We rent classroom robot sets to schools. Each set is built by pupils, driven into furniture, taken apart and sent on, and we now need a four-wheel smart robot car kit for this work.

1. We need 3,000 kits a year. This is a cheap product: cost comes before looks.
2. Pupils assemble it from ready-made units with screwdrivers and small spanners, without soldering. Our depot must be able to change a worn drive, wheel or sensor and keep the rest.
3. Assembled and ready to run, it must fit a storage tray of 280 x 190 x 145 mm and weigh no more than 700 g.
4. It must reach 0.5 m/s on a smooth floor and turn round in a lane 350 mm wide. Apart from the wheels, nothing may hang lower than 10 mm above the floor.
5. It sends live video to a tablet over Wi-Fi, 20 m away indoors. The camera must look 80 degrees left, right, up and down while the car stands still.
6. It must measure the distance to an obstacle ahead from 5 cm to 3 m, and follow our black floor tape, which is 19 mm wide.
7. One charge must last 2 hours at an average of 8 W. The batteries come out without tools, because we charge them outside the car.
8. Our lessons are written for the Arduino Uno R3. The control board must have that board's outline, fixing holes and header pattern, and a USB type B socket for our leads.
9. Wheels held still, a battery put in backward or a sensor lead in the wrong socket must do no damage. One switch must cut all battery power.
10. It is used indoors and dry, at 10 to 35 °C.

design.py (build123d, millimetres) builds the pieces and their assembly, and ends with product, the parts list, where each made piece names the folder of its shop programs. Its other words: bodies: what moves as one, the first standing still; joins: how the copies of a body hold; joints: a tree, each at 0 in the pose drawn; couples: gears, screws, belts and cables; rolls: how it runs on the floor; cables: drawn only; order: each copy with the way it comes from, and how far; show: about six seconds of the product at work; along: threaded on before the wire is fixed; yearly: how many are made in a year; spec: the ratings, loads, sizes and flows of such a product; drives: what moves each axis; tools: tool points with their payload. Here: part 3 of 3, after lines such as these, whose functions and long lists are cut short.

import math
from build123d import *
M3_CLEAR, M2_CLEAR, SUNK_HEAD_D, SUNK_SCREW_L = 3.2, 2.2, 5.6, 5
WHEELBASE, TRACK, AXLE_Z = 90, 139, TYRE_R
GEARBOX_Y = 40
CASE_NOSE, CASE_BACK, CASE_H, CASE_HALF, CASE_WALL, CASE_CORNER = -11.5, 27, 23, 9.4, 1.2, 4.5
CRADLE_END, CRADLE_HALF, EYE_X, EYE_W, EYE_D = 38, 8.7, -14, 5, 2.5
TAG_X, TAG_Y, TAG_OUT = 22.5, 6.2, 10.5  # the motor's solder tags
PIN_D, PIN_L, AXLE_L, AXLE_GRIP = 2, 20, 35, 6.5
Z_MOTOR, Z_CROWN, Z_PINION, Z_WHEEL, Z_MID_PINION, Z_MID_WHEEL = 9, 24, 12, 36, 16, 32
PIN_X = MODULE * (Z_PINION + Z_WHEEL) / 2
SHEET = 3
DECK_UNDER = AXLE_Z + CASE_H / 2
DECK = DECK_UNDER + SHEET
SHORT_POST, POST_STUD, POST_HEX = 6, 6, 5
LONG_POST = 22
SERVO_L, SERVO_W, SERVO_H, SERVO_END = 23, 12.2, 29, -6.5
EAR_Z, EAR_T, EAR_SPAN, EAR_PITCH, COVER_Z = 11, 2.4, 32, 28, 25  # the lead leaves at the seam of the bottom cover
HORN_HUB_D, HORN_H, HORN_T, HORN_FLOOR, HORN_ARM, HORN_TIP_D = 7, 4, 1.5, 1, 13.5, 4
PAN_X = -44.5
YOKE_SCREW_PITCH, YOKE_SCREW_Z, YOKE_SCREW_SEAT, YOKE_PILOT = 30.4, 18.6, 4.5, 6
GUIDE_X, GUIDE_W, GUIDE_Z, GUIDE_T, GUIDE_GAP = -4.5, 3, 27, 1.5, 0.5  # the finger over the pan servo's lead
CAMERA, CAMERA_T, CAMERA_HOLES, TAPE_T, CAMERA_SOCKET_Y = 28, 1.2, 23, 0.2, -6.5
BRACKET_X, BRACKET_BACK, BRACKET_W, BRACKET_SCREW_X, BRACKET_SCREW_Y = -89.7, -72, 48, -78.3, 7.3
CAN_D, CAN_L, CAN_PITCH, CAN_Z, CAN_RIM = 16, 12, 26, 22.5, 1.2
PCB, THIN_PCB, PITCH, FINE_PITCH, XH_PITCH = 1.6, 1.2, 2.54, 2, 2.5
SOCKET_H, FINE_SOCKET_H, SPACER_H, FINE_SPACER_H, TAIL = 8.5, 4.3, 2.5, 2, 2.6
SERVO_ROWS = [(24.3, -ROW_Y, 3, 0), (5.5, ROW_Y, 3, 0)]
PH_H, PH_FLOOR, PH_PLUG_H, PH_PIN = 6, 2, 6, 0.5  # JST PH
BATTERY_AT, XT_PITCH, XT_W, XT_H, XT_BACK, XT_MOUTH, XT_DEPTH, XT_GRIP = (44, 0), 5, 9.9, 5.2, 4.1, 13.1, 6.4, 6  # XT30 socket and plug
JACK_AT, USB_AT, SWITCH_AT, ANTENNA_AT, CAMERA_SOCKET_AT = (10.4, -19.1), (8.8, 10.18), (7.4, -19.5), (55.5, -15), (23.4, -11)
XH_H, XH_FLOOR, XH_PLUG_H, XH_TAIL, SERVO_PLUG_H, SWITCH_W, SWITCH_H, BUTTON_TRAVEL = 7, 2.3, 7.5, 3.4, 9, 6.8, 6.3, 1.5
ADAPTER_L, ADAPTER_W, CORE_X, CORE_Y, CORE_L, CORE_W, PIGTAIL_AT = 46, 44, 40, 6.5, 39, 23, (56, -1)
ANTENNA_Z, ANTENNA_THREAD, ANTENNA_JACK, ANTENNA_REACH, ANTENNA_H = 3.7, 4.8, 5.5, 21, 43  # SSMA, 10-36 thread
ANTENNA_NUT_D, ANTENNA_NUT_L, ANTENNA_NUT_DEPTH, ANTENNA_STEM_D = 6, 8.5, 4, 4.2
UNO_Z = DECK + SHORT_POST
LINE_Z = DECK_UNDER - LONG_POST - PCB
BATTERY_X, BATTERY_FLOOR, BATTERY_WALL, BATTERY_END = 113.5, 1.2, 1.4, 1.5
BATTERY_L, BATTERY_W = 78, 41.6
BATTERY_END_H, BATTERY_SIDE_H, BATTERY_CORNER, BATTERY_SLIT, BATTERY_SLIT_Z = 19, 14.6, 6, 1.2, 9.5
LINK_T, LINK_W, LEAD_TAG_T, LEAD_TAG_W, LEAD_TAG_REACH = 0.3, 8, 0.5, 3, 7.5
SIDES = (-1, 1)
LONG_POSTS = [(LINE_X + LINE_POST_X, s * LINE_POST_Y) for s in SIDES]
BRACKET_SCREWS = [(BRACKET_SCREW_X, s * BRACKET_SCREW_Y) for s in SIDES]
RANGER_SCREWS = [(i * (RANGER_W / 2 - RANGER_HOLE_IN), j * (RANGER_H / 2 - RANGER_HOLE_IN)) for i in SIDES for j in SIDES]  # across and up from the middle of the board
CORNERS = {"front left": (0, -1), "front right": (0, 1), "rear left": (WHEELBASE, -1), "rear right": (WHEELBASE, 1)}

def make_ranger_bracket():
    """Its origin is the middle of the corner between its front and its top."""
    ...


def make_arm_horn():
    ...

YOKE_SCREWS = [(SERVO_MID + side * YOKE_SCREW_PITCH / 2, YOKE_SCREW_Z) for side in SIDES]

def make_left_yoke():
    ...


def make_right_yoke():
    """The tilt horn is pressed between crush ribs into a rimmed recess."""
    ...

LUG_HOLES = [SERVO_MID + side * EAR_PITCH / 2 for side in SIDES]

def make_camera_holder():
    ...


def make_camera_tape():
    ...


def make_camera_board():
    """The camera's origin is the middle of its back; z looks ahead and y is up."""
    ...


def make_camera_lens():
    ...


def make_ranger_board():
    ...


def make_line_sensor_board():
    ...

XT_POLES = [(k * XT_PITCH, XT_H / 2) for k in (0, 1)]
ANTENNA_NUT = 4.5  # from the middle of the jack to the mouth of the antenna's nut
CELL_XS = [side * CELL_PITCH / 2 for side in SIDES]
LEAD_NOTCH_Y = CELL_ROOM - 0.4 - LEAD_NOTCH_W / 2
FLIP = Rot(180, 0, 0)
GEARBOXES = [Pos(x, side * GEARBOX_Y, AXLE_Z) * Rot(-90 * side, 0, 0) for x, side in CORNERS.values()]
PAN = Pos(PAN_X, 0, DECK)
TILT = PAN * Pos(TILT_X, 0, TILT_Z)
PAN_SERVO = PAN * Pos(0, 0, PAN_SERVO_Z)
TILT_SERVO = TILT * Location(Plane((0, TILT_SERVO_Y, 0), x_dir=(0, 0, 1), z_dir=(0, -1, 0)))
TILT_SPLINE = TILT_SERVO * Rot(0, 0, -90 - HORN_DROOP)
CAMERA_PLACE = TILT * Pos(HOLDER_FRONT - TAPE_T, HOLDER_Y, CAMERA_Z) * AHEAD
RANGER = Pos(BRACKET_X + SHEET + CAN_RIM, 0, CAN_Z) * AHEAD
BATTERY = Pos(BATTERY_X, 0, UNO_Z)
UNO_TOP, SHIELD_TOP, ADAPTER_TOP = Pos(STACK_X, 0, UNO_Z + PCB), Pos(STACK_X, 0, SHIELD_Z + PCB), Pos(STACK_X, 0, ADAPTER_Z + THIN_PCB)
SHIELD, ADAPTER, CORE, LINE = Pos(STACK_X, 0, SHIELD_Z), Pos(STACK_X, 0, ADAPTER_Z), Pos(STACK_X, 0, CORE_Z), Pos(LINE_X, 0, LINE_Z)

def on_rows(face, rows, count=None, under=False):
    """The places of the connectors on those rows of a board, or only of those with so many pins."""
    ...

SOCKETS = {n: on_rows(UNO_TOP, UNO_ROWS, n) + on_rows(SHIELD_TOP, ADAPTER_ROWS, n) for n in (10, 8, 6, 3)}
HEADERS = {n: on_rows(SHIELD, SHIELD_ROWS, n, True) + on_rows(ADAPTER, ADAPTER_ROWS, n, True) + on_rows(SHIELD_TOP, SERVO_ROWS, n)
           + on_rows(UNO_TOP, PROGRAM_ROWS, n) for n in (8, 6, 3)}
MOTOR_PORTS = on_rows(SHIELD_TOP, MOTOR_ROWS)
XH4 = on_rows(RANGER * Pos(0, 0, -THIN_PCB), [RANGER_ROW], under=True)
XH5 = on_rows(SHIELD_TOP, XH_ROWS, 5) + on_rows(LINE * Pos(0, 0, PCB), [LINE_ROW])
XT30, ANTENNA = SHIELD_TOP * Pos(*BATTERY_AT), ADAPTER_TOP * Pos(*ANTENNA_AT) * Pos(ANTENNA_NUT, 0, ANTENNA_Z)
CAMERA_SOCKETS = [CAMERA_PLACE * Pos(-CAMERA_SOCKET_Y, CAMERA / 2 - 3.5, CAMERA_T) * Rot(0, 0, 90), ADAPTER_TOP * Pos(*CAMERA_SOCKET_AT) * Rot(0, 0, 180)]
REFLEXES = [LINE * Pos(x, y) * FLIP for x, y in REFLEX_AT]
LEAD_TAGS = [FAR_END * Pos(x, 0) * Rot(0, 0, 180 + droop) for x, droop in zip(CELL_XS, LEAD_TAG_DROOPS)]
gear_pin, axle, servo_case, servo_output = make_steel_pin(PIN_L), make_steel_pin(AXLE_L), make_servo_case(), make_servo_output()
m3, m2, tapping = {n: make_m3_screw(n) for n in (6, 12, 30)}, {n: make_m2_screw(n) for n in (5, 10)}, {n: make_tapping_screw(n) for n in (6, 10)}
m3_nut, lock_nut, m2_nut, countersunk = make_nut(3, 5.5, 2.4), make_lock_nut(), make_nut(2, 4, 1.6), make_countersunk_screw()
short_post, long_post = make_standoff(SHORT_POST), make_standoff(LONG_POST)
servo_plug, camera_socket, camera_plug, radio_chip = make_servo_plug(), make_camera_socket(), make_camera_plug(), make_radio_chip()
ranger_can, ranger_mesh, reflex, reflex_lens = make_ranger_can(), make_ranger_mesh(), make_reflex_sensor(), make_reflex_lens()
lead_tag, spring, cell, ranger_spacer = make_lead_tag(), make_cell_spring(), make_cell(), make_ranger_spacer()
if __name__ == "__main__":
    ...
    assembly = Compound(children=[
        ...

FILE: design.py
        *[place * servo_output for place in (PAN_SERVO, TILT_SPLINE)],  # Servo output
        *[place * Pos(0, 0, -HORN_FLOOR) * FLIP * m2[5] for place in (PAN_SERVO, TILT_SPLINE)],  # Spline screw
        PAN * make_left_yoke(),  # Left yoke-1
        PAN * make_right_yoke(),  # Right yoke-1
        *[PAN * Pos(x, -YOKE_SCREW_SEAT, z) * Rot(90, 0, 0) * tapping[10] for x, z in YOKE_SCREWS],  # Yoke screw
        TILT_SPLINE * Pos(0, 0, -HORN_FLOOR) * make_arm_horn(),  # Arm horn-1
        TILT * make_camera_holder(),  # Camera holder-1
        *[TILT_SERVO * Pos(x, 0, EAR_Z) * FLIP * tapping[6] for x in LUG_HOLES],  # Ear screw
        CAMERA_PLACE * make_camera_tape(),  # Camera tape-1
        CAMERA_PLACE * make_camera_board(),  # Camera board-1
        CAMERA_PLACE * make_camera_lens(),  # Camera lens-1
        *[place * camera_socket for place in CAMERA_SOCKETS],  # Camera socket
        *[place * camera_plug for place in CAMERA_SOCKETS],  # Camera plug
        Pos(BRACKET_X, 0, DECK_UNDER) * make_ranger_bracket(),  # Ranger bracket-1
        *[Pos(x, y, DECK) * m3[12] for x, y in BRACKET_SCREWS],  # Bracket screw
        *[Pos(x, y, DECK_UNDER - SHEET) * FLIP * m3_nut for x, y in BRACKET_SCREWS],  # M3 nut
        RANGER * make_ranger_board(),  # Ranger board-1
        *[RANGER * Pos(s * CAN_PITCH / 2, 0, 0) * ranger_can for s in SIDES],  # Ranger can
        *[RANGER * Pos(s * CAN_PITCH / 2, 0, 0) * ranger_mesh for s in SIDES],  # Ranger mesh
        *[RANGER * Pos(x, y) * ranger_spacer for x, y in RANGER_SCREWS],  # Ranger spacer
        *[RANGER * Pos(x, y, -THIN_PCB) * FLIP * tapping[6] for x, y in RANGER_SCREWS],  # Ranger screw
        *[Pos(x, y, DECK_UNDER - LONG_POST) * long_post for x, y in LONG_POSTS],  # Long standoff
        *[Pos(x, y, DECK) * m3[6] for x, y in LONG_POSTS],  # Board screw
        *[Pos(x, y, LINE_Z) * FLIP * m3_nut for x, y in LONG_POSTS],  # M3 nut
        LINE * make_line_sensor_board(),  # Line sensor board-1
        *[place * reflex for place in REFLEXES],  # Reflex sensor
        *[place * Pos(s * 2, 0, 0) * reflex_lens for place in REFLEXES for s in SIDES],  # Reflex lens
    ])


# Cables

def at(place, x=0.0, y=0.0, z=0.0):
    return (place * Pos(x, y, z)).position


def way(place, x=0.0, y=0.0, z=0.0):
    return at(place, x, y, z) - place.position


def rounded(vector):
    return [round(v, 2) for v in Vector(vector)]


def wire(d, colour, stations):
    """One conductor. A station is body, point and the direction; where that is left out, the wire follows its neighbours."""
    points = [Vector(station[1]) for station in stations]
    through = []
    for k, (body, _, *direction) in enumerate(stations):
        heading = Vector(direction[0]) if direction else (points[k + 1] - points[k]).normalized() + (points[k] - points[k - 1]).normalized()
        through.append([body, rounded(points[k]), rounded(heading.normalized())])
    return {"d": d, "finish": f"{colour} plastic", "through": through}


def flat_cable(d, colours, stations):
    """Conductors side by side. A station is body, the middle, the step from one conductor to the next and, where it is led, the direction."""
    return [wire(d, colour, [(body, Vector(middle) + Vector(step) * (k - (len(colours) - 1) / 2), *rest) for body, middle, step, *rest in stations])
            for k, colour in enumerate(colours)]


def xh_station(place, count, leaving=True, turned=False):
    """The top of an XH plug."""
    return "frame", at(place, (count - 1) * XH_PITCH / 2, 0, XH_FLOOR + XH_PLUG_H), way(place, -XH_PITCH if turned else XH_PITCH), way(place, z=1 if leaving else -1)


def motor_leads(sockets, route, x):
    """Two wires from each of two sockets. Under the deck the pairs part, one to each side, and each wire is pinched between motor and strap before it loops to its tag."""
    leads, tag_x = [], x + CASE_BACK + TAG_X
    for k, (side, tag) in enumerate((side, tag) for side in SIDES for tag in (side, -side)):
        shift, y, loop = k - 1.5, side * (GEARBOX_Y - CRADLE_HALF + MOTOR_WIRE / 2), 3 * MOTOR_WIRE + (0.8 if tag > 0 else 0)
        across, entry = tag_x - 2 * loop, AXLE_Z - tag * (TAG_Y + 3 * MOTOR_WIRE)
        stations = [("frame", at(sockets[k // 2], k % 2 * FINE_PITCH, 0, PH_FLOOR + PH_PLUG_H), (0, 0, 1))]
        stations += [("frame", (px, py + shift * step, pz)) for px, py, pz, step in route]
        stations += [("frame", (across - 4, side * (12 - tag), (AXLE_Z + entry) / 2)), ("frame", (across, y - side * 3 * MOTOR_WIRE, entry), (0, side, 0)),
                     *[("frame", (across, y, AXLE_Z + end * tag * TAG_Y), (0, 0, tag)) for end in SIDES],
                     ("frame", (tag_x - loop, y, AXLE_Z + tag * (TAG_Y + loop)), (1, 0, 0)), ("frame", (tag_x, y, AXLE_Z + tag * (TAG_Y + 0.6)), (0, 0, -tag))]
        leads.append(wire(MOTOR_WIRE, "white", stations))
    return leads


def battery_lead(colour, k):
    """From its tag along the far end wall, through the notch, and round to the plug, ahead of the cells."""
    y, z = LEAD_NOTCH_Y, UNO_Z + BATTERY_SLIT_Z + (1.5 - k) * BATTERY_WIRE
    stations = [("frame", at(LEAD_TAGS[k], LEAD_TAG_REACH, 0, LEAD_TAG_T), (-1, -0.3, -0.1 - 0.4 * k))]
    stations += [("frame", at(BATTERY, CELL_XS[0] + 2, y, 4.5), (-1, 0, 0))] * k
    stations += [("frame", (BATTERY_X - (BATTERY_W - BATTERY_WALL) / 2, y, z), (-1, 0, 0.1)), ("frame", (87 - 1.8 * k, y - 1, 69 - k)),
                 ("frame", (86 - k, 31 + k, 78 + 1.5 * k)), ("frame", (91, 18 - 2 * k, 81 + 2 * k)), ("frame", (91.8, 7.5 - XT_PITCH * k, 76.5)),
                 ("frame", at(XT30, XT_MOUTH + XT_GRIP, *XT_POLES[1 - k]), (-1, 0, 0))]
    return wire(BATTERY_WIRE, colour, stations)


WIRE, MOTOR_WIRE, CAMERA_WIRE, BATTERY_WIRE, COAX = 1, 1.2, 0.8, 1.7, 0.8  # over the insulation; the motors' are AWG 26 (2 A), the battery's AWG 20 (8 A)
FLAT, SPREAD, SERVO_COLOURS = (0, WIRE, 0), (0, 1.8, 0), ["yellow", "red", "brown"]
SERVO_PLUG_TOPS = [at(place, PITCH, 0, SPACER_H + SERVO_PLUG_H) for place in on_rows(SHIELD_TOP, SERVO_ROWS)]

# Rail      Source                                Volts   Current        Feeds
# BATTERY   two protected 18650, XT30 plug        7.4     8 A, fused     fuse and reverse diode, then the switch Q1 that the power button turns on:
#                                                                        the only stop, it cuts all that the cells feed
# VM        Q1 on the driver board                7.4     6.2 A at most  two DRV8833 (1.5 A steady a bridge; each chops its motor at 1.2 A, PWM limited to 6 V: 4.8 A),
#                                                                        the converter (1.35 A), and through a diode the controller's VIN (0.06 A)
# 5V servo  AP63205 on the driver board           5       2 A            both servos (0.65 A stalled); through the headers the radio adapter and the camera;
#                                                                        through a choke the buzzer, ranger and line sensor
# 5V logic  AMS1117-5.0 on the controller         5       0.1 A          ATmega328P, CH340C and lamps
# 3V3       AMS1117-3.3 on the radio adapter      3.3     0.15 A         radio core and the buffer of its serial link
# Front motors: U1, PWM and direction on D11, D12 and D3, D4. Rear motors: U2, D6, D7 and D5, D8.
# Each motor has its own two-wire lead, behind its own resettable fuse (holds 0.5 A, trips at 1 A).
# A4 reads the motors' current and A5 the battery's voltage, so that the controller can stop a stalled car or one whose cells are flat.
# Pan servo: D9, its own lead. Tilt servo: D10, its own lead. Each has its potentiometer inside; the wheels have no encoder, and nothing has a brake.
# Ranger: A2 trigger, A3 echo, four-wire cable. Line sensor: A0, A1, D2, five-wire cable. Camera: USB, five-wire lead to the adapter. Antenna: coaxial lead from the core.
CABLES = [
    *motor_leads(MOTOR_PORTS[:2], [(32.5, -15.3, 82, 1.8), (20, -16, 76, MOTOR_WIRE), (10.3, -16, 64.3, MOTOR_WIRE), (3.5, -16, 54, MOTOR_WIRE),
                          (2.5, -15.5, 45, MOTOR_WIRE), (9, -11, 36, MOTOR_WIRE), (22, -3, 33, MOTOR_WIRE)], 0),
    *motor_leads(MOTOR_PORTS[2:], [(32, 14, 82.3, 1.8), (20, 11.5, 78.9, MOTOR_WIRE), (12.5, 8, 68.7, MOTOR_WIRE), (6.5, 4.5, 54, MOTOR_WIRE), (5.5, 2, 45, MOTOR_WIRE),
                          (13, 0, 39.5, MOTOR_WIRE), (50, 0, 40.5, MOTOR_WIRE), (108, 0, 36, MOTOR_WIRE)], WHEELBASE),
    *flat_cable(WIRE, ["white"] * 4, [
        xh_station(XH5[0], 4), ("frame", (32, 0.5, 83.5), SPREAD), ("frame", (19, 2, 77), FLAT), ("frame", (7, 1, 60), FLAT), ("frame", (-1.5, 0, 46), FLAT),
        ("frame", (-14, -2, 39.5), FLAT), ("frame", (-42, -10, 36.5), FLAT), ("frame", (-58, -10, 35), FLAT), ("frame", (-67, -4, 30.5), SPREAD),
        xh_station(XH4[0], 4, False)]),
    *flat_cable(WIRE, ["white"] * 5, [
        xh_station(XH5[1], 5), ("frame", (23, -4, 81.8), SPREAD), ("frame", (12.9, -4.5, 70), FLAT), ("frame", (2.5, -5.5, 57.5), FLAT),
        ("frame", (-2.5, -6.5, 46), FLAT), ("frame", (-14, -5, 36.5), FLAT), ("frame", (-36, 1, 37), FLAT), ("frame", (-49, 0.5, 38), SPREAD),
        xh_station(XH5[2], 5, False)]),
    *flat_cable(CAMERA_WIRE, ["blue", "green", "yellow", "black", "red"], [
        ("tilt", at(CAMERA_SOCKETS[0], 3, 0, 1.45), FLAT, (0, 0, 1)), ("tilt", (-68.5, -10.5, 115), (0.2, 0.9, 0)), ("pan", (-62.5, -21, 108.5), (0.7, 0.4, -0.3)),
        ("pan", (-61, -35, 101.5), (0.7, 0.3, -0.4)), ("frame", (-56.5, -48, 94), (0.6, 0.5, -0.3)), ("frame", (-41, -52, 87), (0, 0.8, -0.3)),
        ("frame", (-10, -35, 85), (-0.45, 0.7, 0)), ("frame", (25.5, -13, 85), (-0.25, 0.85, 0)), ("frame", at(CAMERA_SOCKETS[1], 3, 0, 1.45), FLAT, (1, 0, 0))]),

    *flat_cable(WIRE, SERVO_COLOURS, [
        ("tilt", at(TILT_SERVO, SERVO_END, 0, COVER_Z), (WIRE, 0, 0), (0, 0, -1)), ("tilt", (-57.5, -9.6, 74.8), (0, 0, WIRE), (1, 0, -0.15)),
        ("pan", (-40, -9.3, 73.5), (0, 0, WIRE)), ("pan", (-22, -9.8, 73.7), (0, 0, WIRE)), ("frame", (-12.5, -21, 72), (0, 0, WIRE)),
        ("frame", (-15, -40, 77.5), (-0.1, 0.3, 0.9)), ("frame", (-11, -55, 90), (-0.4, 0.4, 0.8)), ("frame", (12.5, -47, 95.5), (0, 0, WIRE)),
        ("frame", (42.5, -27, 88), (1.2, 0, 0.9)), ("frame", SERVO_PLUG_TOPS[0], (PITCH, 0, 0), (0, 0, -1))]),
    *flat_cable(WIRE, SERVO_COLOURS, [
        ("pan", at(PAN_SERVO, SERVO_END, 0, COVER_Z), FLAT, (-1, 0, -0.2)), ("pan", (-55.3, 3.6, 72.3), (0.7, 0, 0.7), (-0.1, 1, -0.35)),
        ("pan", (PAN_X + GUIDE_X - GUIDE_W / 2, 7.8, 71.8), (0, 0, WIRE), (1, 0, 0)), ("pan", (-34, 8.5, 72.5), (0, 0, WIRE)), ("pan", (-21, 9.5, 73), (0, 0, WIRE)),
        ("frame", (-9, 19, 67), (0.3, 0.2, 0.9)), ("frame", (4, 36, 58), (0, 0, WIRE)), ("frame", (21, 47, 57), (-0.4, 0, 0.9)),
        ("frame", (31, 50, 66), (-0.8, -0.4, 0.4)), ("frame", (33, 44, 78), (-0.3, -0.8, -0.5)), ("frame", (31, 31, 87), (0.9, -0.3, -0.6)),
        ("frame", SERVO_PLUG_TOPS[1], (PITCH, 0, 0), (0, 0, -1))]),
    battery_lead("red", 0), battery_lead("black", 1),
    wire(COAX, "grey", [("frame", at(CORE * Pos(*PIGTAIL_AT), 3.5, 0, THIN_PCB + 1), (1, 0, 0)), ("frame", (87, -5, 89)), ("frame", (84, -11.5, 89.5)),
                        ("frame", at(ADAPTER_TOP * Pos(*ANTENNA_AT), z=2 * ANTENNA_Z), (-0.4, -0.3, -0.8))]),
]


# Product

UP, DOWN, FORWARD, BACK, LEFT, RIGHT = [0, 0, 1], [0, 0, -1], [-1, 0, 0], [1, 0, 0], [0, -1, 0], [0, 1, 0]
MOTOR_NAME, SERVO_NAME = "brushed DC motor size 130, 6 V 0.7 W, 11500 rpm", "micro servo 9 g, 23 x 12.2 x 29, 5 V, 0.15 N m, with potentiometer and horns"
RANGER_NAME, CAMERA_NAME = "ultrasonic ranger module HC-SR04, 5 V 15 mA", "USB camera module 5 MP 28 x 28, 5 V 0.6 W"
CORE_NAME, ANTENNA_NAME = "Wi-Fi core module AR9331 39 x 23, 3.3 V 0.45 W", "2.4 GHz whip antenna with a free-turning SSMA nut"
SWITCH_NAME, REFLEX_NAME = "latching push switch 7 x 7, 30 V 0.1 A", "reflective infrared sensor TCRT5000"


def made(name, material, finish, **more):
    return {name: {"folder": name.lower().replace(" ", "_"), "material": material, "finish": finish, **more}}


def bought(name, sold_as, finish, material, grams, **more):
    return {name: {"bought": sold_as, "finish": finish, "material": material, "grams": grams, **more}}


def thread(male, d, pitch, start, end):
    return {"male": male, "d": d, "pitch": pitch, "from": start, "to": end}


def standoff_threads(length):
    return [thread(True, 3, 0.5, [0, 0, 0], [0, 0, -POST_STUD]), thread(False, 3, 0.5, [0, 0, length], [0, 0, length - 5.2])]


def copies(name, *numbers):
    return [f"{name}-{n}" for n in numbers]


def put(names, side, travel):
    return {"put": [names] if isinstance(names, str) else names, "from": side, "travel": travel}


def group(name, first, *steps):
    return {"group": name, "steps": [{"put": [first] if isinstance(first, str) else first}, *steps]}


def hinge(name, place, axis, on="frame", **more):
    return {"name": name, "type": "hinge", "on": on, "moves": name, "at": rounded(place), "axis": rounded(axis), **more}


YELLOW, GREY, BLACK, WHITE, BLUE, GREEN = "#e0cc22 plastic", "#3c3d40 plastic", "#262628 plastic", "white plastic", "#0f58a8 plastic", "#1c6a20 plastic"
PIECES = {
    **made("Chassis plate", "PET", BLACK), **made("Motor tab", "PET", BLACK), **made("Ranger bracket", "PET", "clear"), **made("Board peg", "PA6", WHITE),
    **made("Wheel hub", "ABS", YELLOW), **made("Tyre", "rubber NR", "black rubber"),
    **made("Outer case", "ABS", YELLOW), **made("Inner case", "ABS", YELLOW), **made("Motor strap", "PET", "clear", flexible=True),
    **made("Motor pinion", "PA6", WHITE), **made("Crown gear", "acetal (POM)", WHITE), **made("Idler gear", "PA6", WHITE),
    **made("Third gear", "acetal (POM)", WHITE), **made("Output gear", "PA6", WHITE), **made("Inner shaft", "PA6", WHITE),
    **made("Head base", "PA6", GREY), **made("Left yoke", "PA6", GREY), **made("Right yoke", "PA6", GREY), **made("Camera holder", "PA6", GREY),
    **made("Battery holder", "PP", GREY), **made("Link strip", "brass C260", "nickel"), **made("Cell spring", "spring steel", "nickel"),
    **made("Controller board", "FR4", BLUE), **made("Driver board", "FR4", BLUE), **made("Radio adapter", "FR4", GREEN), **made("Line sensor board", "FR4", BLUE),
    **bought("Motor can", MOTOR_NAME, "zinc steel", "steel", 10), **bought("Motor end cap", MOTOR_NAME, WHITE, "PA6", 1.5),
    **bought("Motor rotor", MOTOR_NAME, "steel", "steel", 5.5),
    **bought("Servo case", SERVO_NAME, "#1230c0 plastic", "PC", 8.5),
    **bought("Servo output", SERVO_NAME, WHITE, "acetal (POM)", 0.5, threads=[thread(False, 2, 0.4, [0, 0, 0], [0, 0, 5])]),
    **bought("Cross horn", "micro servo cross horn, 20 teeth", WHITE, "PA6", 0.3), **bought("Arm horn", "micro servo single-arm horn, 20 teeth", WHITE, "PA6", 0.2),
    **bought("Camera board", CAMERA_NAME, "#303134 plastic", "FR4", 3.5), **bought("Camera lens", CAMERA_NAME, "steel", "stainless steel 304", 0.4),
    **bought("Camera tape", "double-sided adhesive tape 20 x 20", WHITE, "PET", 0.1),
    **bought("Camera socket", "JST SH socket SM05B-SRSS-TB, 1 A", WHITE, "PA6", 0.1), **bought("Camera plug", "JST SH plug SHR-05V, 1 A", WHITE, "PA6", 0.1),
    **bought("Ranger board", RANGER_NAME, BLUE, "FR4", 3.5), **bought("Ranger can", RANGER_NAME, "aluminium", "aluminium", 2.2),
    **bought("Ranger mesh", RANGER_NAME, "stainless steel", "stainless steel 304", 0.1),
    **bought("Reflex sensor", REFLEX_NAME, BLACK, "PC", 0.3), **bought("Reflex lens", REFLEX_NAME, "#2038b0 plastic", "PC", 0.05),
    **bought("Radio core", CORE_NAME, GREEN, "FR4", 3), **bought("Radio chip", CORE_NAME, BLACK, "epoxy", 0.3),
    **bought("Pigtail plug", "U.FL coaxial plug", "gold", "brass", 0.1),
    **{k: v for n in (10, 8, 4) for k, v in bought(f"Core pins 1x{n}", CORE_NAME, BLACK, "PBT", 0.04 * n).items()},
    **{k: v for n in (10, 8, 4) for k, v in bought(f"Core socket 1x{n}", f"pin socket 1 x {n}, 2 mm pitch, 2 A", GREY, "PBT", 0.04 * n).items()},
    **{k: v for n in SOCKETS for k, v in bought(f"Socket 1x{n}", f"pin socket 1 x {n}, 2.54 mm pitch, 3 A", GREY, "PBT", 0.09 * n).items()},
    **{k: v for n in HEADERS for k, v in bought(f"Header 1x{n}", f"pin header 1 x {n}, 2.54 mm pitch, 3 A", BLACK, "PBT", 0.06 * n).items()},
    **bought("Motor socket", "JST PH socket B2B-PH-K-S, 2 A", WHITE, "PA6", 0.2), **bought("Motor plug", "JST PH plug PHR-2, 2 A", WHITE, "PA6", 0.1),
    **bought("Motor fuse", "resettable fuse 1812, holds 0.5 A, trips at 1 A, 15 V", GREEN, "FR4", 0.05),
    **bought("XH5 socket", "JST XH socket B5B-XH-A, 3 A", WHITE, "PA6", 0.6),
    **{k: v for n in (4, 5) for k, v in bought(f"XH{n} plug", f"JST XH plug XHP-{n}, 3 A", WHITE, "PA6", 0.1 * n).items()},
    **bought("Ranger socket", "JST XH socket B4B-XH-A, 3 A, tails cropped after soldering", WHITE, "PA6", 0.5),
    **bought("Ranger spacer", "nylon spacer 1.9 x 4 x 1.2", WHITE, "PA6", 0.02),
    **bought("Battery socket", "XT30 board socket XT30PW-M, 15 A", BLACK, "PA6", 1.2), **bought("Battery plug", "XT30 plug XT30U-F, 15 A", BLACK, "PA6", 0.9),
    **bought("Servo plug", "three-way servo plug, 2.54 mm pitch, 3 A", GREY, "PBT", 0.4),
    **bought("Power jack", "DC barrel jack 5.5 x 2.1, 2.5 A", GREY, "PBT", 1.5), **bought("USB socket", "USB type B socket", "steel", "steel", 3.5),
    **bought("Power switch", SWITCH_NAME, WHITE, "PA6", 0.5), **bought("Power button", SWITCH_NAME, "#1670d8 plastic", "acetal (POM)", 0.1),
    **bought("Antenna jack", "SSMA right-angle board jack with coaxial lead", "gold", "brass", 2.5,
             threads=[thread(True, ANTENNA_THREAD, 0.7, [ANTENNA_NUT, 0, ANTENNA_Z], [8.5, 0, ANTENNA_Z])]),
    **bought("Antenna", ANTENNA_NAME, "black plastic", "TPE", 2.7),
    **bought("Antenna nut", ANTENNA_NAME, "black plastic", "brass", 0.8, threads=[thread(False, ANTENNA_THREAD, 0.7, [0, 0, 0], [ANTENNA_NUT_DEPTH, 0, 0])]),
    **bought("Lead tag", "solder tag for a 3.3 mm eyelet, tinned, 10 A", "nickel", "brass", 0.3),
    **bought("Link eyelet", "battery contact eyelet 3.3 x 2.3, nickel-plated", "nickel", "brass", 0.2, set=True),
    **bought("Lead eyelet", "battery contact eyelet 3.3 x 2.5, nickel-plated", "nickel", "brass", 0.2, set=True),
    **bought("Output axle", f"hardened and ground steel shaft 2 x {AXLE_L}", "steel", "bearing steel 100Cr6", 0.85),
    **bought("Short standoff", "hexagon standoff M3 x 6, male and female", "nickel", "brass", 1.1, threads=standoff_threads(SHORT_POST)),
    **bought("Long standoff", f"hexagon standoff M3 x {LONG_POST}, male and female", "nickel", "brass", 4, threads=standoff_threads(LONG_POST)),
    **bought("Holder screw", "countersunk screw ISO 7046 M3 x 5", "zinc steel", "steel", 0.35, threads=[thread(True, 3, 0.5, [0, 0, -1.3], [0, 0, -SUNK_SCREW_L])]),
    **bought("Cell", "protected lithium-ion cell 18650, 18.4 x 68, 3.7 V 3000 mAh, 8 A", GREY, "steel", 49),
    **{name: {"bought": size} for name, size in {
        "Gear pin": f"ISO2338 2x{PIN_L}", "Motor screw": "ISO7045 M3x30", "Bracket screw": "ISO7045 M3x12", "Board screw": "ISO7045 M3x6",
        "Base screw": "ISO7045 M2x10", "Spline screw": "ISO7045 M2x5", "M3 nut": "ISO4032 M3", "Lock nut": "ISO10511 M3", "M2 nut": "ISO4032 M2",
        "Case screw": "TAPPING 1.7x10", "Yoke screw": "TAPPING 1.7x10", "Ear screw": "TAPPING 1.7x6", "Horn screw": "TAPPING 1.7x6",
        "Ranger screw": "TAPPING 1.7x6"}.items()},
}

BODIES, JOINS, JOINTS, COUPLES, DRIVES, DRIVE_STEPS, WHEEL_STEPS = {"frame": []}, [], [], [], [], [], []
for n, (corner, box) in enumerate(zip(CORNERS, GEARBOXES), 1):
    wheel, third_gear, idler_gear, crown_gear, motor = (f"{corner} {part}" for part in ("wheel", "third gear", "idler gear", "crown gear", "rotor"))
    outward, inward, pair = rounded(way(box, z=1)), rounded(way(box, z=-1)), (2 * n - 1, 2 * n)
    BODIES |= {wheel: [f"{piece}-{n}" for piece in ("Wheel hub", "Tyre", "Output gear", "Output axle", "Inner shaft")], third_gear: [f"Third gear-{n}"],
               idler_gear: [f"Idler gear-{n}"], crown_gear: [f"Crown gear-{n}"], motor: [f"Motor rotor-{n}", f"Motor pinion-{n}"]}
    JOINTS += [hinge(wheel, at(box), outward), hinge(third_gear, at(box, PIN_X, 0, 4), outward), hinge(idler_gear, at(box), outward),
               hinge(crown_gear, at(box, PIN_X, 0, -4), outward), hinge(motor, at(box, CASE_BACK), BACK)]
    COUPLES += [{"follows": third_gear, "drive": wheel, "ratio": -Z_WHEEL / Z_PINION, "between": [f"Third gear-{n}", f"Output gear-{n}"]},
                {"follows": idler_gear, "drive": third_gear, "ratio": -Z_MID_WHEEL / Z_MID_PINION, "between": [f"Idler gear-{n}", f"Third gear-{n}"]},
                {"follows": crown_gear, "drive": idler_gear, "ratio": -Z_WHEEL / Z_PINION, "between": [f"Crown gear-{n}", f"Idler gear-{n}"]},
                {"follows": motor, "drive": crown_gear, "ratio": Z_CROWN / Z_MOTOR, "between": [f"Motor pinion-{n}", f"Crown gear-{n}"]}]
    DRIVES += [{"joint": wheel, "by": [f"Motor can-{n}", f"Motor rotor-{n}"], "rated": 0.03, "peak": 0.08, "speed": 1440, "brake": False}]
    JOINS += [[f"{a}-{n}", f"{b}-{n}", kind] for a, b, kind in (
        ("Tyre", "Wheel hub", "press"), ("Wheel hub", "Output gear", "press"), ("Output axle", "Output gear", "press"), ("Output axle", "Inner shaft", "press"),
        ("Motor pinion", "Motor rotor", "press"), ("Motor strap", "Outer case", "snap"), ("Motor strap", "Inner case", "snap"))]
    DRIVE_STEPS += [
        group(f"{corner} motor", [f"Motor can-{n}", f"Motor end cap-{n}", f"Motor rotor-{n}"], put(f"Motor pinion-{n}", FORWARD, 8)),
        group(f"{corner} gearmotor", f"Inner case-{n}", put(f"Inner shaft-{n}", outward, 25), put(f"Output axle-{n}", outward, 20), put(f"Gear pin-{n}", outward, 15),
              put(f"Idler gear-{n}", outward, 25), put(f"Crown gear-{n}", outward, 25), put(f"@{corner} motor", outward, 25), put(f"Third gear-{n}", outward, 18),
              put(f"Output gear-{n}", outward, 15), put(f"Outer case-{n}", outward, 25), put(copies("Case screw", *pair), inward, 16),
              put(f"Motor strap-{n}", BACK, 30)),
        put(copies("Motor tab", *pair), UP, 36), put(f"@{corner} gearmotor", DOWN, 30), put(copies("Motor screw", *pair), outward, 32),
        put(copies("Lock nut", *pair), inward, 5.4)]
    WHEEL_STEPS += [group(f"{corner} wheel", f"Wheel hub-{n}", put(f"Tyre-{n}", outward, 30)), put(f"@{corner} wheel", outward, 20)]

BODIES |= {
    "pan": ["Servo case-1", "Left yoke-1", "Right yoke-1", *copies("Yoke screw", 1, 2), "Arm horn-1", "Servo output-2", "Spline screw-2"],
    "tilt": ["Servo case-2", "Camera holder-1", *copies("Ear screw", 1, 2), "Camera tape-1", "Camera board-1", "Camera lens-1", "Camera socket-1", "Camera plug-1"],
    "power button": ["Power button-1"]}
JOINTS += [hinge("pan", at(PAN_SERVO), UP, range=[-90, 90]), hinge("tilt", at(TILT), RIGHT, on="pan", range=[-90, 90]),
           {"name": "power button", "type": "slide", "on": "frame", "moves": "power button", "at": rounded(at(SHIELD_TOP, *SWITCH_AT, SWITCH_H)), "axis": DOWN,
            "range": [0, BUTTON_TRAVEL], "holds_by": ["Power switch-1", "Power button-1"]}]
DRIVES += [{"joint": joint, "by": [f"Servo case-{n}", f"Servo output-{n}"], "rated": 0.05, "peak": 0.15, "speed": 600, "brake": False}
           for n, joint in ((1, "pan"), (2, "tilt"))]

# What is soldered to each board, on top and underneath
SOLDERED = {
    "Controller board-1": (["Power jack-1", "USB socket-1", "Socket 1x10-1", *copies("Socket 1x8", 1, 2), "Socket 1x6-1", *copies("Header 1x3", 5, 6)], []),
    "Driver board-1": ([*copies("Socket 1x6", 2, 3), *copies("Socket 1x3", 1, 2), *copies("Header 1x3", 3, 4), *copies("Motor socket", 1, 3),
                        *copies("Motor fuse", 1, 2, 3, 4),
                        *copies("XH5 socket", 1, 2), "Battery socket-1", *copies("Motor socket", 2, 4)],
                       [*copies("Header 1x8", 1, 2), *copies("Header 1x6", 1, 2)]),
    "Radio adapter-1": ([*copies("Core socket 1x10", 1, 2), "Core socket 1x8-1", *copies("Core socket 1x4", 1, 2), "Antenna jack-1", "Camera socket-2"],
                        [*copies("Header 1x6", 3, 4), *copies("Header 1x3", 1, 2)]),
    "Line sensor board-1": (["XH5 socket-3"], copies("Reflex sensor", 1, 2, 3))}
CORE_PINS = [*copies("Core pins 1x10", 1, 2), "Core pins 1x8-1", *copies("Core pins 1x4", 1, 2)]
JOINS += [[part, board, "solder"] for board, (top, under) in SOLDERED.items() for part in top + under]
JOINS += [["Power switch-1", "Driver board-1", "solder"], ["Ranger socket-1", "Ranger board-1", "solder"], ["Camera socket-1", "Camera board-1", "solder"],
          ["Cell spring-1", "Link strip-1", "solder"], ["Cell spring-2", "Lead tag-2", "solder"],
          *[[f"{kind} eyelet-{n}", "Battery holder-1", "stake"] for kind in ("Link", "Lead") for n in (1, 2)],
          ["Camera tape-1", "Camera holder-1", "glue"], ["Camera tape-1", "Camera board-1", "glue"],
          *[[f"Cell-{n}", "Battery holder-1", "snap"] for n in (1, 2)]]
JOINS += [[a, b, "press"] for a, b in (
    *zip(copies("Header 1x8", 1, 2), ["Socket 1x10-1", "Socket 1x8-2"]), *zip(copies("Header 1x6", 1, 2, 3, 4), ["Socket 1x8-1", *copies("Socket 1x6", 1, 2, 3)]),
    *zip(copies("Header 1x3", 1, 2, 3, 4), [*copies("Socket 1x3", 1, 2), *copies("Servo plug", 1, 2)]), *((pins, pins.replace("pins", "socket")) for pins in CORE_PINS),
    *((f"{kind} plug-{n}", f"{kind} socket-{n}") for kind, count in (("Motor", 4), ("XH5", 3)) for n in range(1, count + 1)),
    ("XH4 plug-1", "Ranger socket-1"), ("Battery plug-1", "Battery socket-1"),
    *((f"Camera plug-{n}", f"Camera socket-{n}") for n in (1, 2)), ("Pigtail plug-1", "Radio core-1"))]
JOINS += [["Arm horn-1", "Right yoke-1", "press"], *[[f"Reflex sensor-{n}", "Line sensor board-1", "snap"] for n in (1, 2, 3)]]

ORDER = [
    {"put": ["Chassis plate-1"]},
    put(copies("Short standoff", *range(1, 6)), UP, 10), put(copies("M3 nut", *range(1, 6)), DOWN, 8),
    *DRIVE_STEPS,
    # The last parts on the controller and driver boards stand close beside others, so they follow them
    group("controller", "Controller board-1", put(SOLDERED["Controller board-1"][0][:-1], UP, 8), put(SOLDERED["Controller board-1"][0][-1:], UP, 8)),
    put("Board peg-1", UP, 10), put("@controller", UP, 15), put(copies("Board screw", 1, 2, 3), UP, 20),
    group("driver", "Driver board-1", put(SOLDERED["Driver board-1"][0][:-2], UP, 8), put(SOLDERED["Driver board-1"][0][-2:], UP, 8),
          put(["Power switch-1", "Power button-1"], UP, 8),
          put(SOLDERED["Driver board-1"][1], DOWN, 8)),
    put("@driver", UP, 15),
    # Springs and leads are soldered to the strip and the tags on the bench; only cold eyelets meet the plastic
    group("link contact", "Link strip-1", put("Cell spring-1", RIGHT, 8)), group("lead contact", "Lead tag-2", put("Cell spring-2", LEFT, 8)),
    group("holder", "Battery holder-1", {"put": ["@link contact"], "path": [[0, 2, 0], [0, 0, 20]]}, put(copies("Link eyelet", 1, 2), RIGHT, 10),
          put("@lead contact", UP, 20), {"put": ["Lead tag-1"], "path": [[0, -2, 0], [0, 0, 20]]}, put(copies("Lead eyelet", 1, 2), LEFT, 10)),
    put("@holder", UP, 30), put(copies("Holder screw", 1, 2), UP, 25), {"put": ["Battery plug-1"], "path": [[XT_DEPTH + 0.1, 0, 0], [0, 0, 15]]},
    group("adapter", "Radio adapter-1", put(SOLDERED["Radio adapter-1"][0], UP, 8), put(SOLDERED["Radio adapter-1"][1], DOWN, 8)),
    put("@adapter", UP, 15), put(["Radio core-1", *CORE_PINS, *copies("Radio chip", 1, 2)], UP, 10), put("Pigtail plug-1", UP, 5),
    group("ranger", ["Ranger board-1", *copies("Ranger can", 1, 2), *copies("Ranger mesh", 1, 2)], put("Ranger socket-1", BACK, 8),
          put(copies("Ranger spacer", 1, 2, 3, 4), FORWARD, 15), put("Ranger bracket-1", FORWARD, 15), put(copies("Ranger screw", 1, 2, 3, 4), BACK, 10),
          put("XH4 plug-1", BACK, 10)),
    put("@ranger", DOWN, 15), put(copies("Bracket screw", 1, 2), UP, 15), put(copies("M3 nut", 6, 7), DOWN, 7),
    group("pan base", "Head base-1", put("Cross horn-1", UP, 12), put(copies("Horn screw", 1, 2), UP, 15), put(["Servo case-1", "Servo output-1"], UP, 12),
          put("Spline screw-1", DOWN, 8)),
    put("@pan base", UP, 15), put(copies("Base screw", 1, 2, 3, 4), UP, 15), put(copies("M2 nut", 1, 2, 3, 4), DOWN, 8),
    group("tilt link", "Camera holder-1", put("Left yoke-1", RIGHT, 4), put(["Servo case-2", "Servo output-2"], RIGHT, 20), put(copies("Ear screw", 1, 2), RIGHT, 15)),
    put("@tilt link", LEFT, 30), put("Right yoke-1", RIGHT, 25), put(copies("Yoke screw", 1, 2), LEFT, 18), put("Arm horn-1", RIGHT, 8),
    put("Spline screw-2", RIGHT, 8),
    put("Camera tape-1", FORWARD, 15), group("camera", ["Camera board-1", "Camera lens-1"], put("Camera socket-1", FORWARD, 5)), put("@camera", FORWARD, 15),
    put(copies("Long standoff", 1, 2), DOWN, 10), put(copies("Board screw", 4, 5), UP, 10),
    group("line sensor", "Line sensor board-1", put("XH5 socket-3", UP, 8),
          put([*SOLDERED["Line sensor board-1"][1], *copies("Reflex lens", *range(1, 7))], DOWN, 8), put("XH5 plug-3", UP, 10)),
    put("@line sensor", DOWN, 15), put(copies("M3 nut", 8, 9), DOWN, 8),
    *WHEEL_STEPS,
    put("Camera plug-1", UP, 8), put("Camera plug-2", FORWARD, 6), put([*copies("Motor plug", 1, 2, 3, 4), *copies("XH5 plug", 1, 2), *copies("Servo plug", 1, 2)], UP, 15),
    # The antenna stays on when the cells are charged: the front cell's plus end is lifted 20 mm, and the cell is drawn out to the right
    put(copies("Cell", 1, 2), UP, 25), put(["Antenna-1", "Antenna nut-1"], BACK, 10),
]

product = {
    "name": "Four-wheel camera robot car",
    "yearly": 3000,
    "pieces": PIECES,
    "bodies": BODIES,
    "joins": JOINS,
    "joints": JOINTS,
    "couples": COUPLES,
    "drives": DRIVES,
    "tools": [{"on": "Camera holder-1", "at": rounded(at(CAMERA_PLACE, z=CAMERA_T + 3)), "payload_kg": 0.005}],
    "rolls": {"along": FORWARD, "wheels": [[f"{corner} wheel", f"Tyre-{n}"] for n, corner in enumerate(CORNERS, 1)]},
    "cables": CABLES,
    "order": ORDER,
    "show": [{"move": {"power button": BUTTON_TRAVEL}, "seconds": 0.3}, {"move": {"roll": 200}, "seconds": 1.5}, {"move": {"pan": 60, "tilt": 35}, "seconds": 1},
             {"move": {"pan": -60, "tilt": -25}, "seconds": 1.4}, {"move": {"pan": 0, "tilt": 0}, "seconds": 0.8}, {"move": {"roll": 0}, "seconds": 1.3}],
    "spec": {"grams": 640, "size": [243, 166, 127], "volts": 7.4, "watts": 8, "run_hours": 2},
}
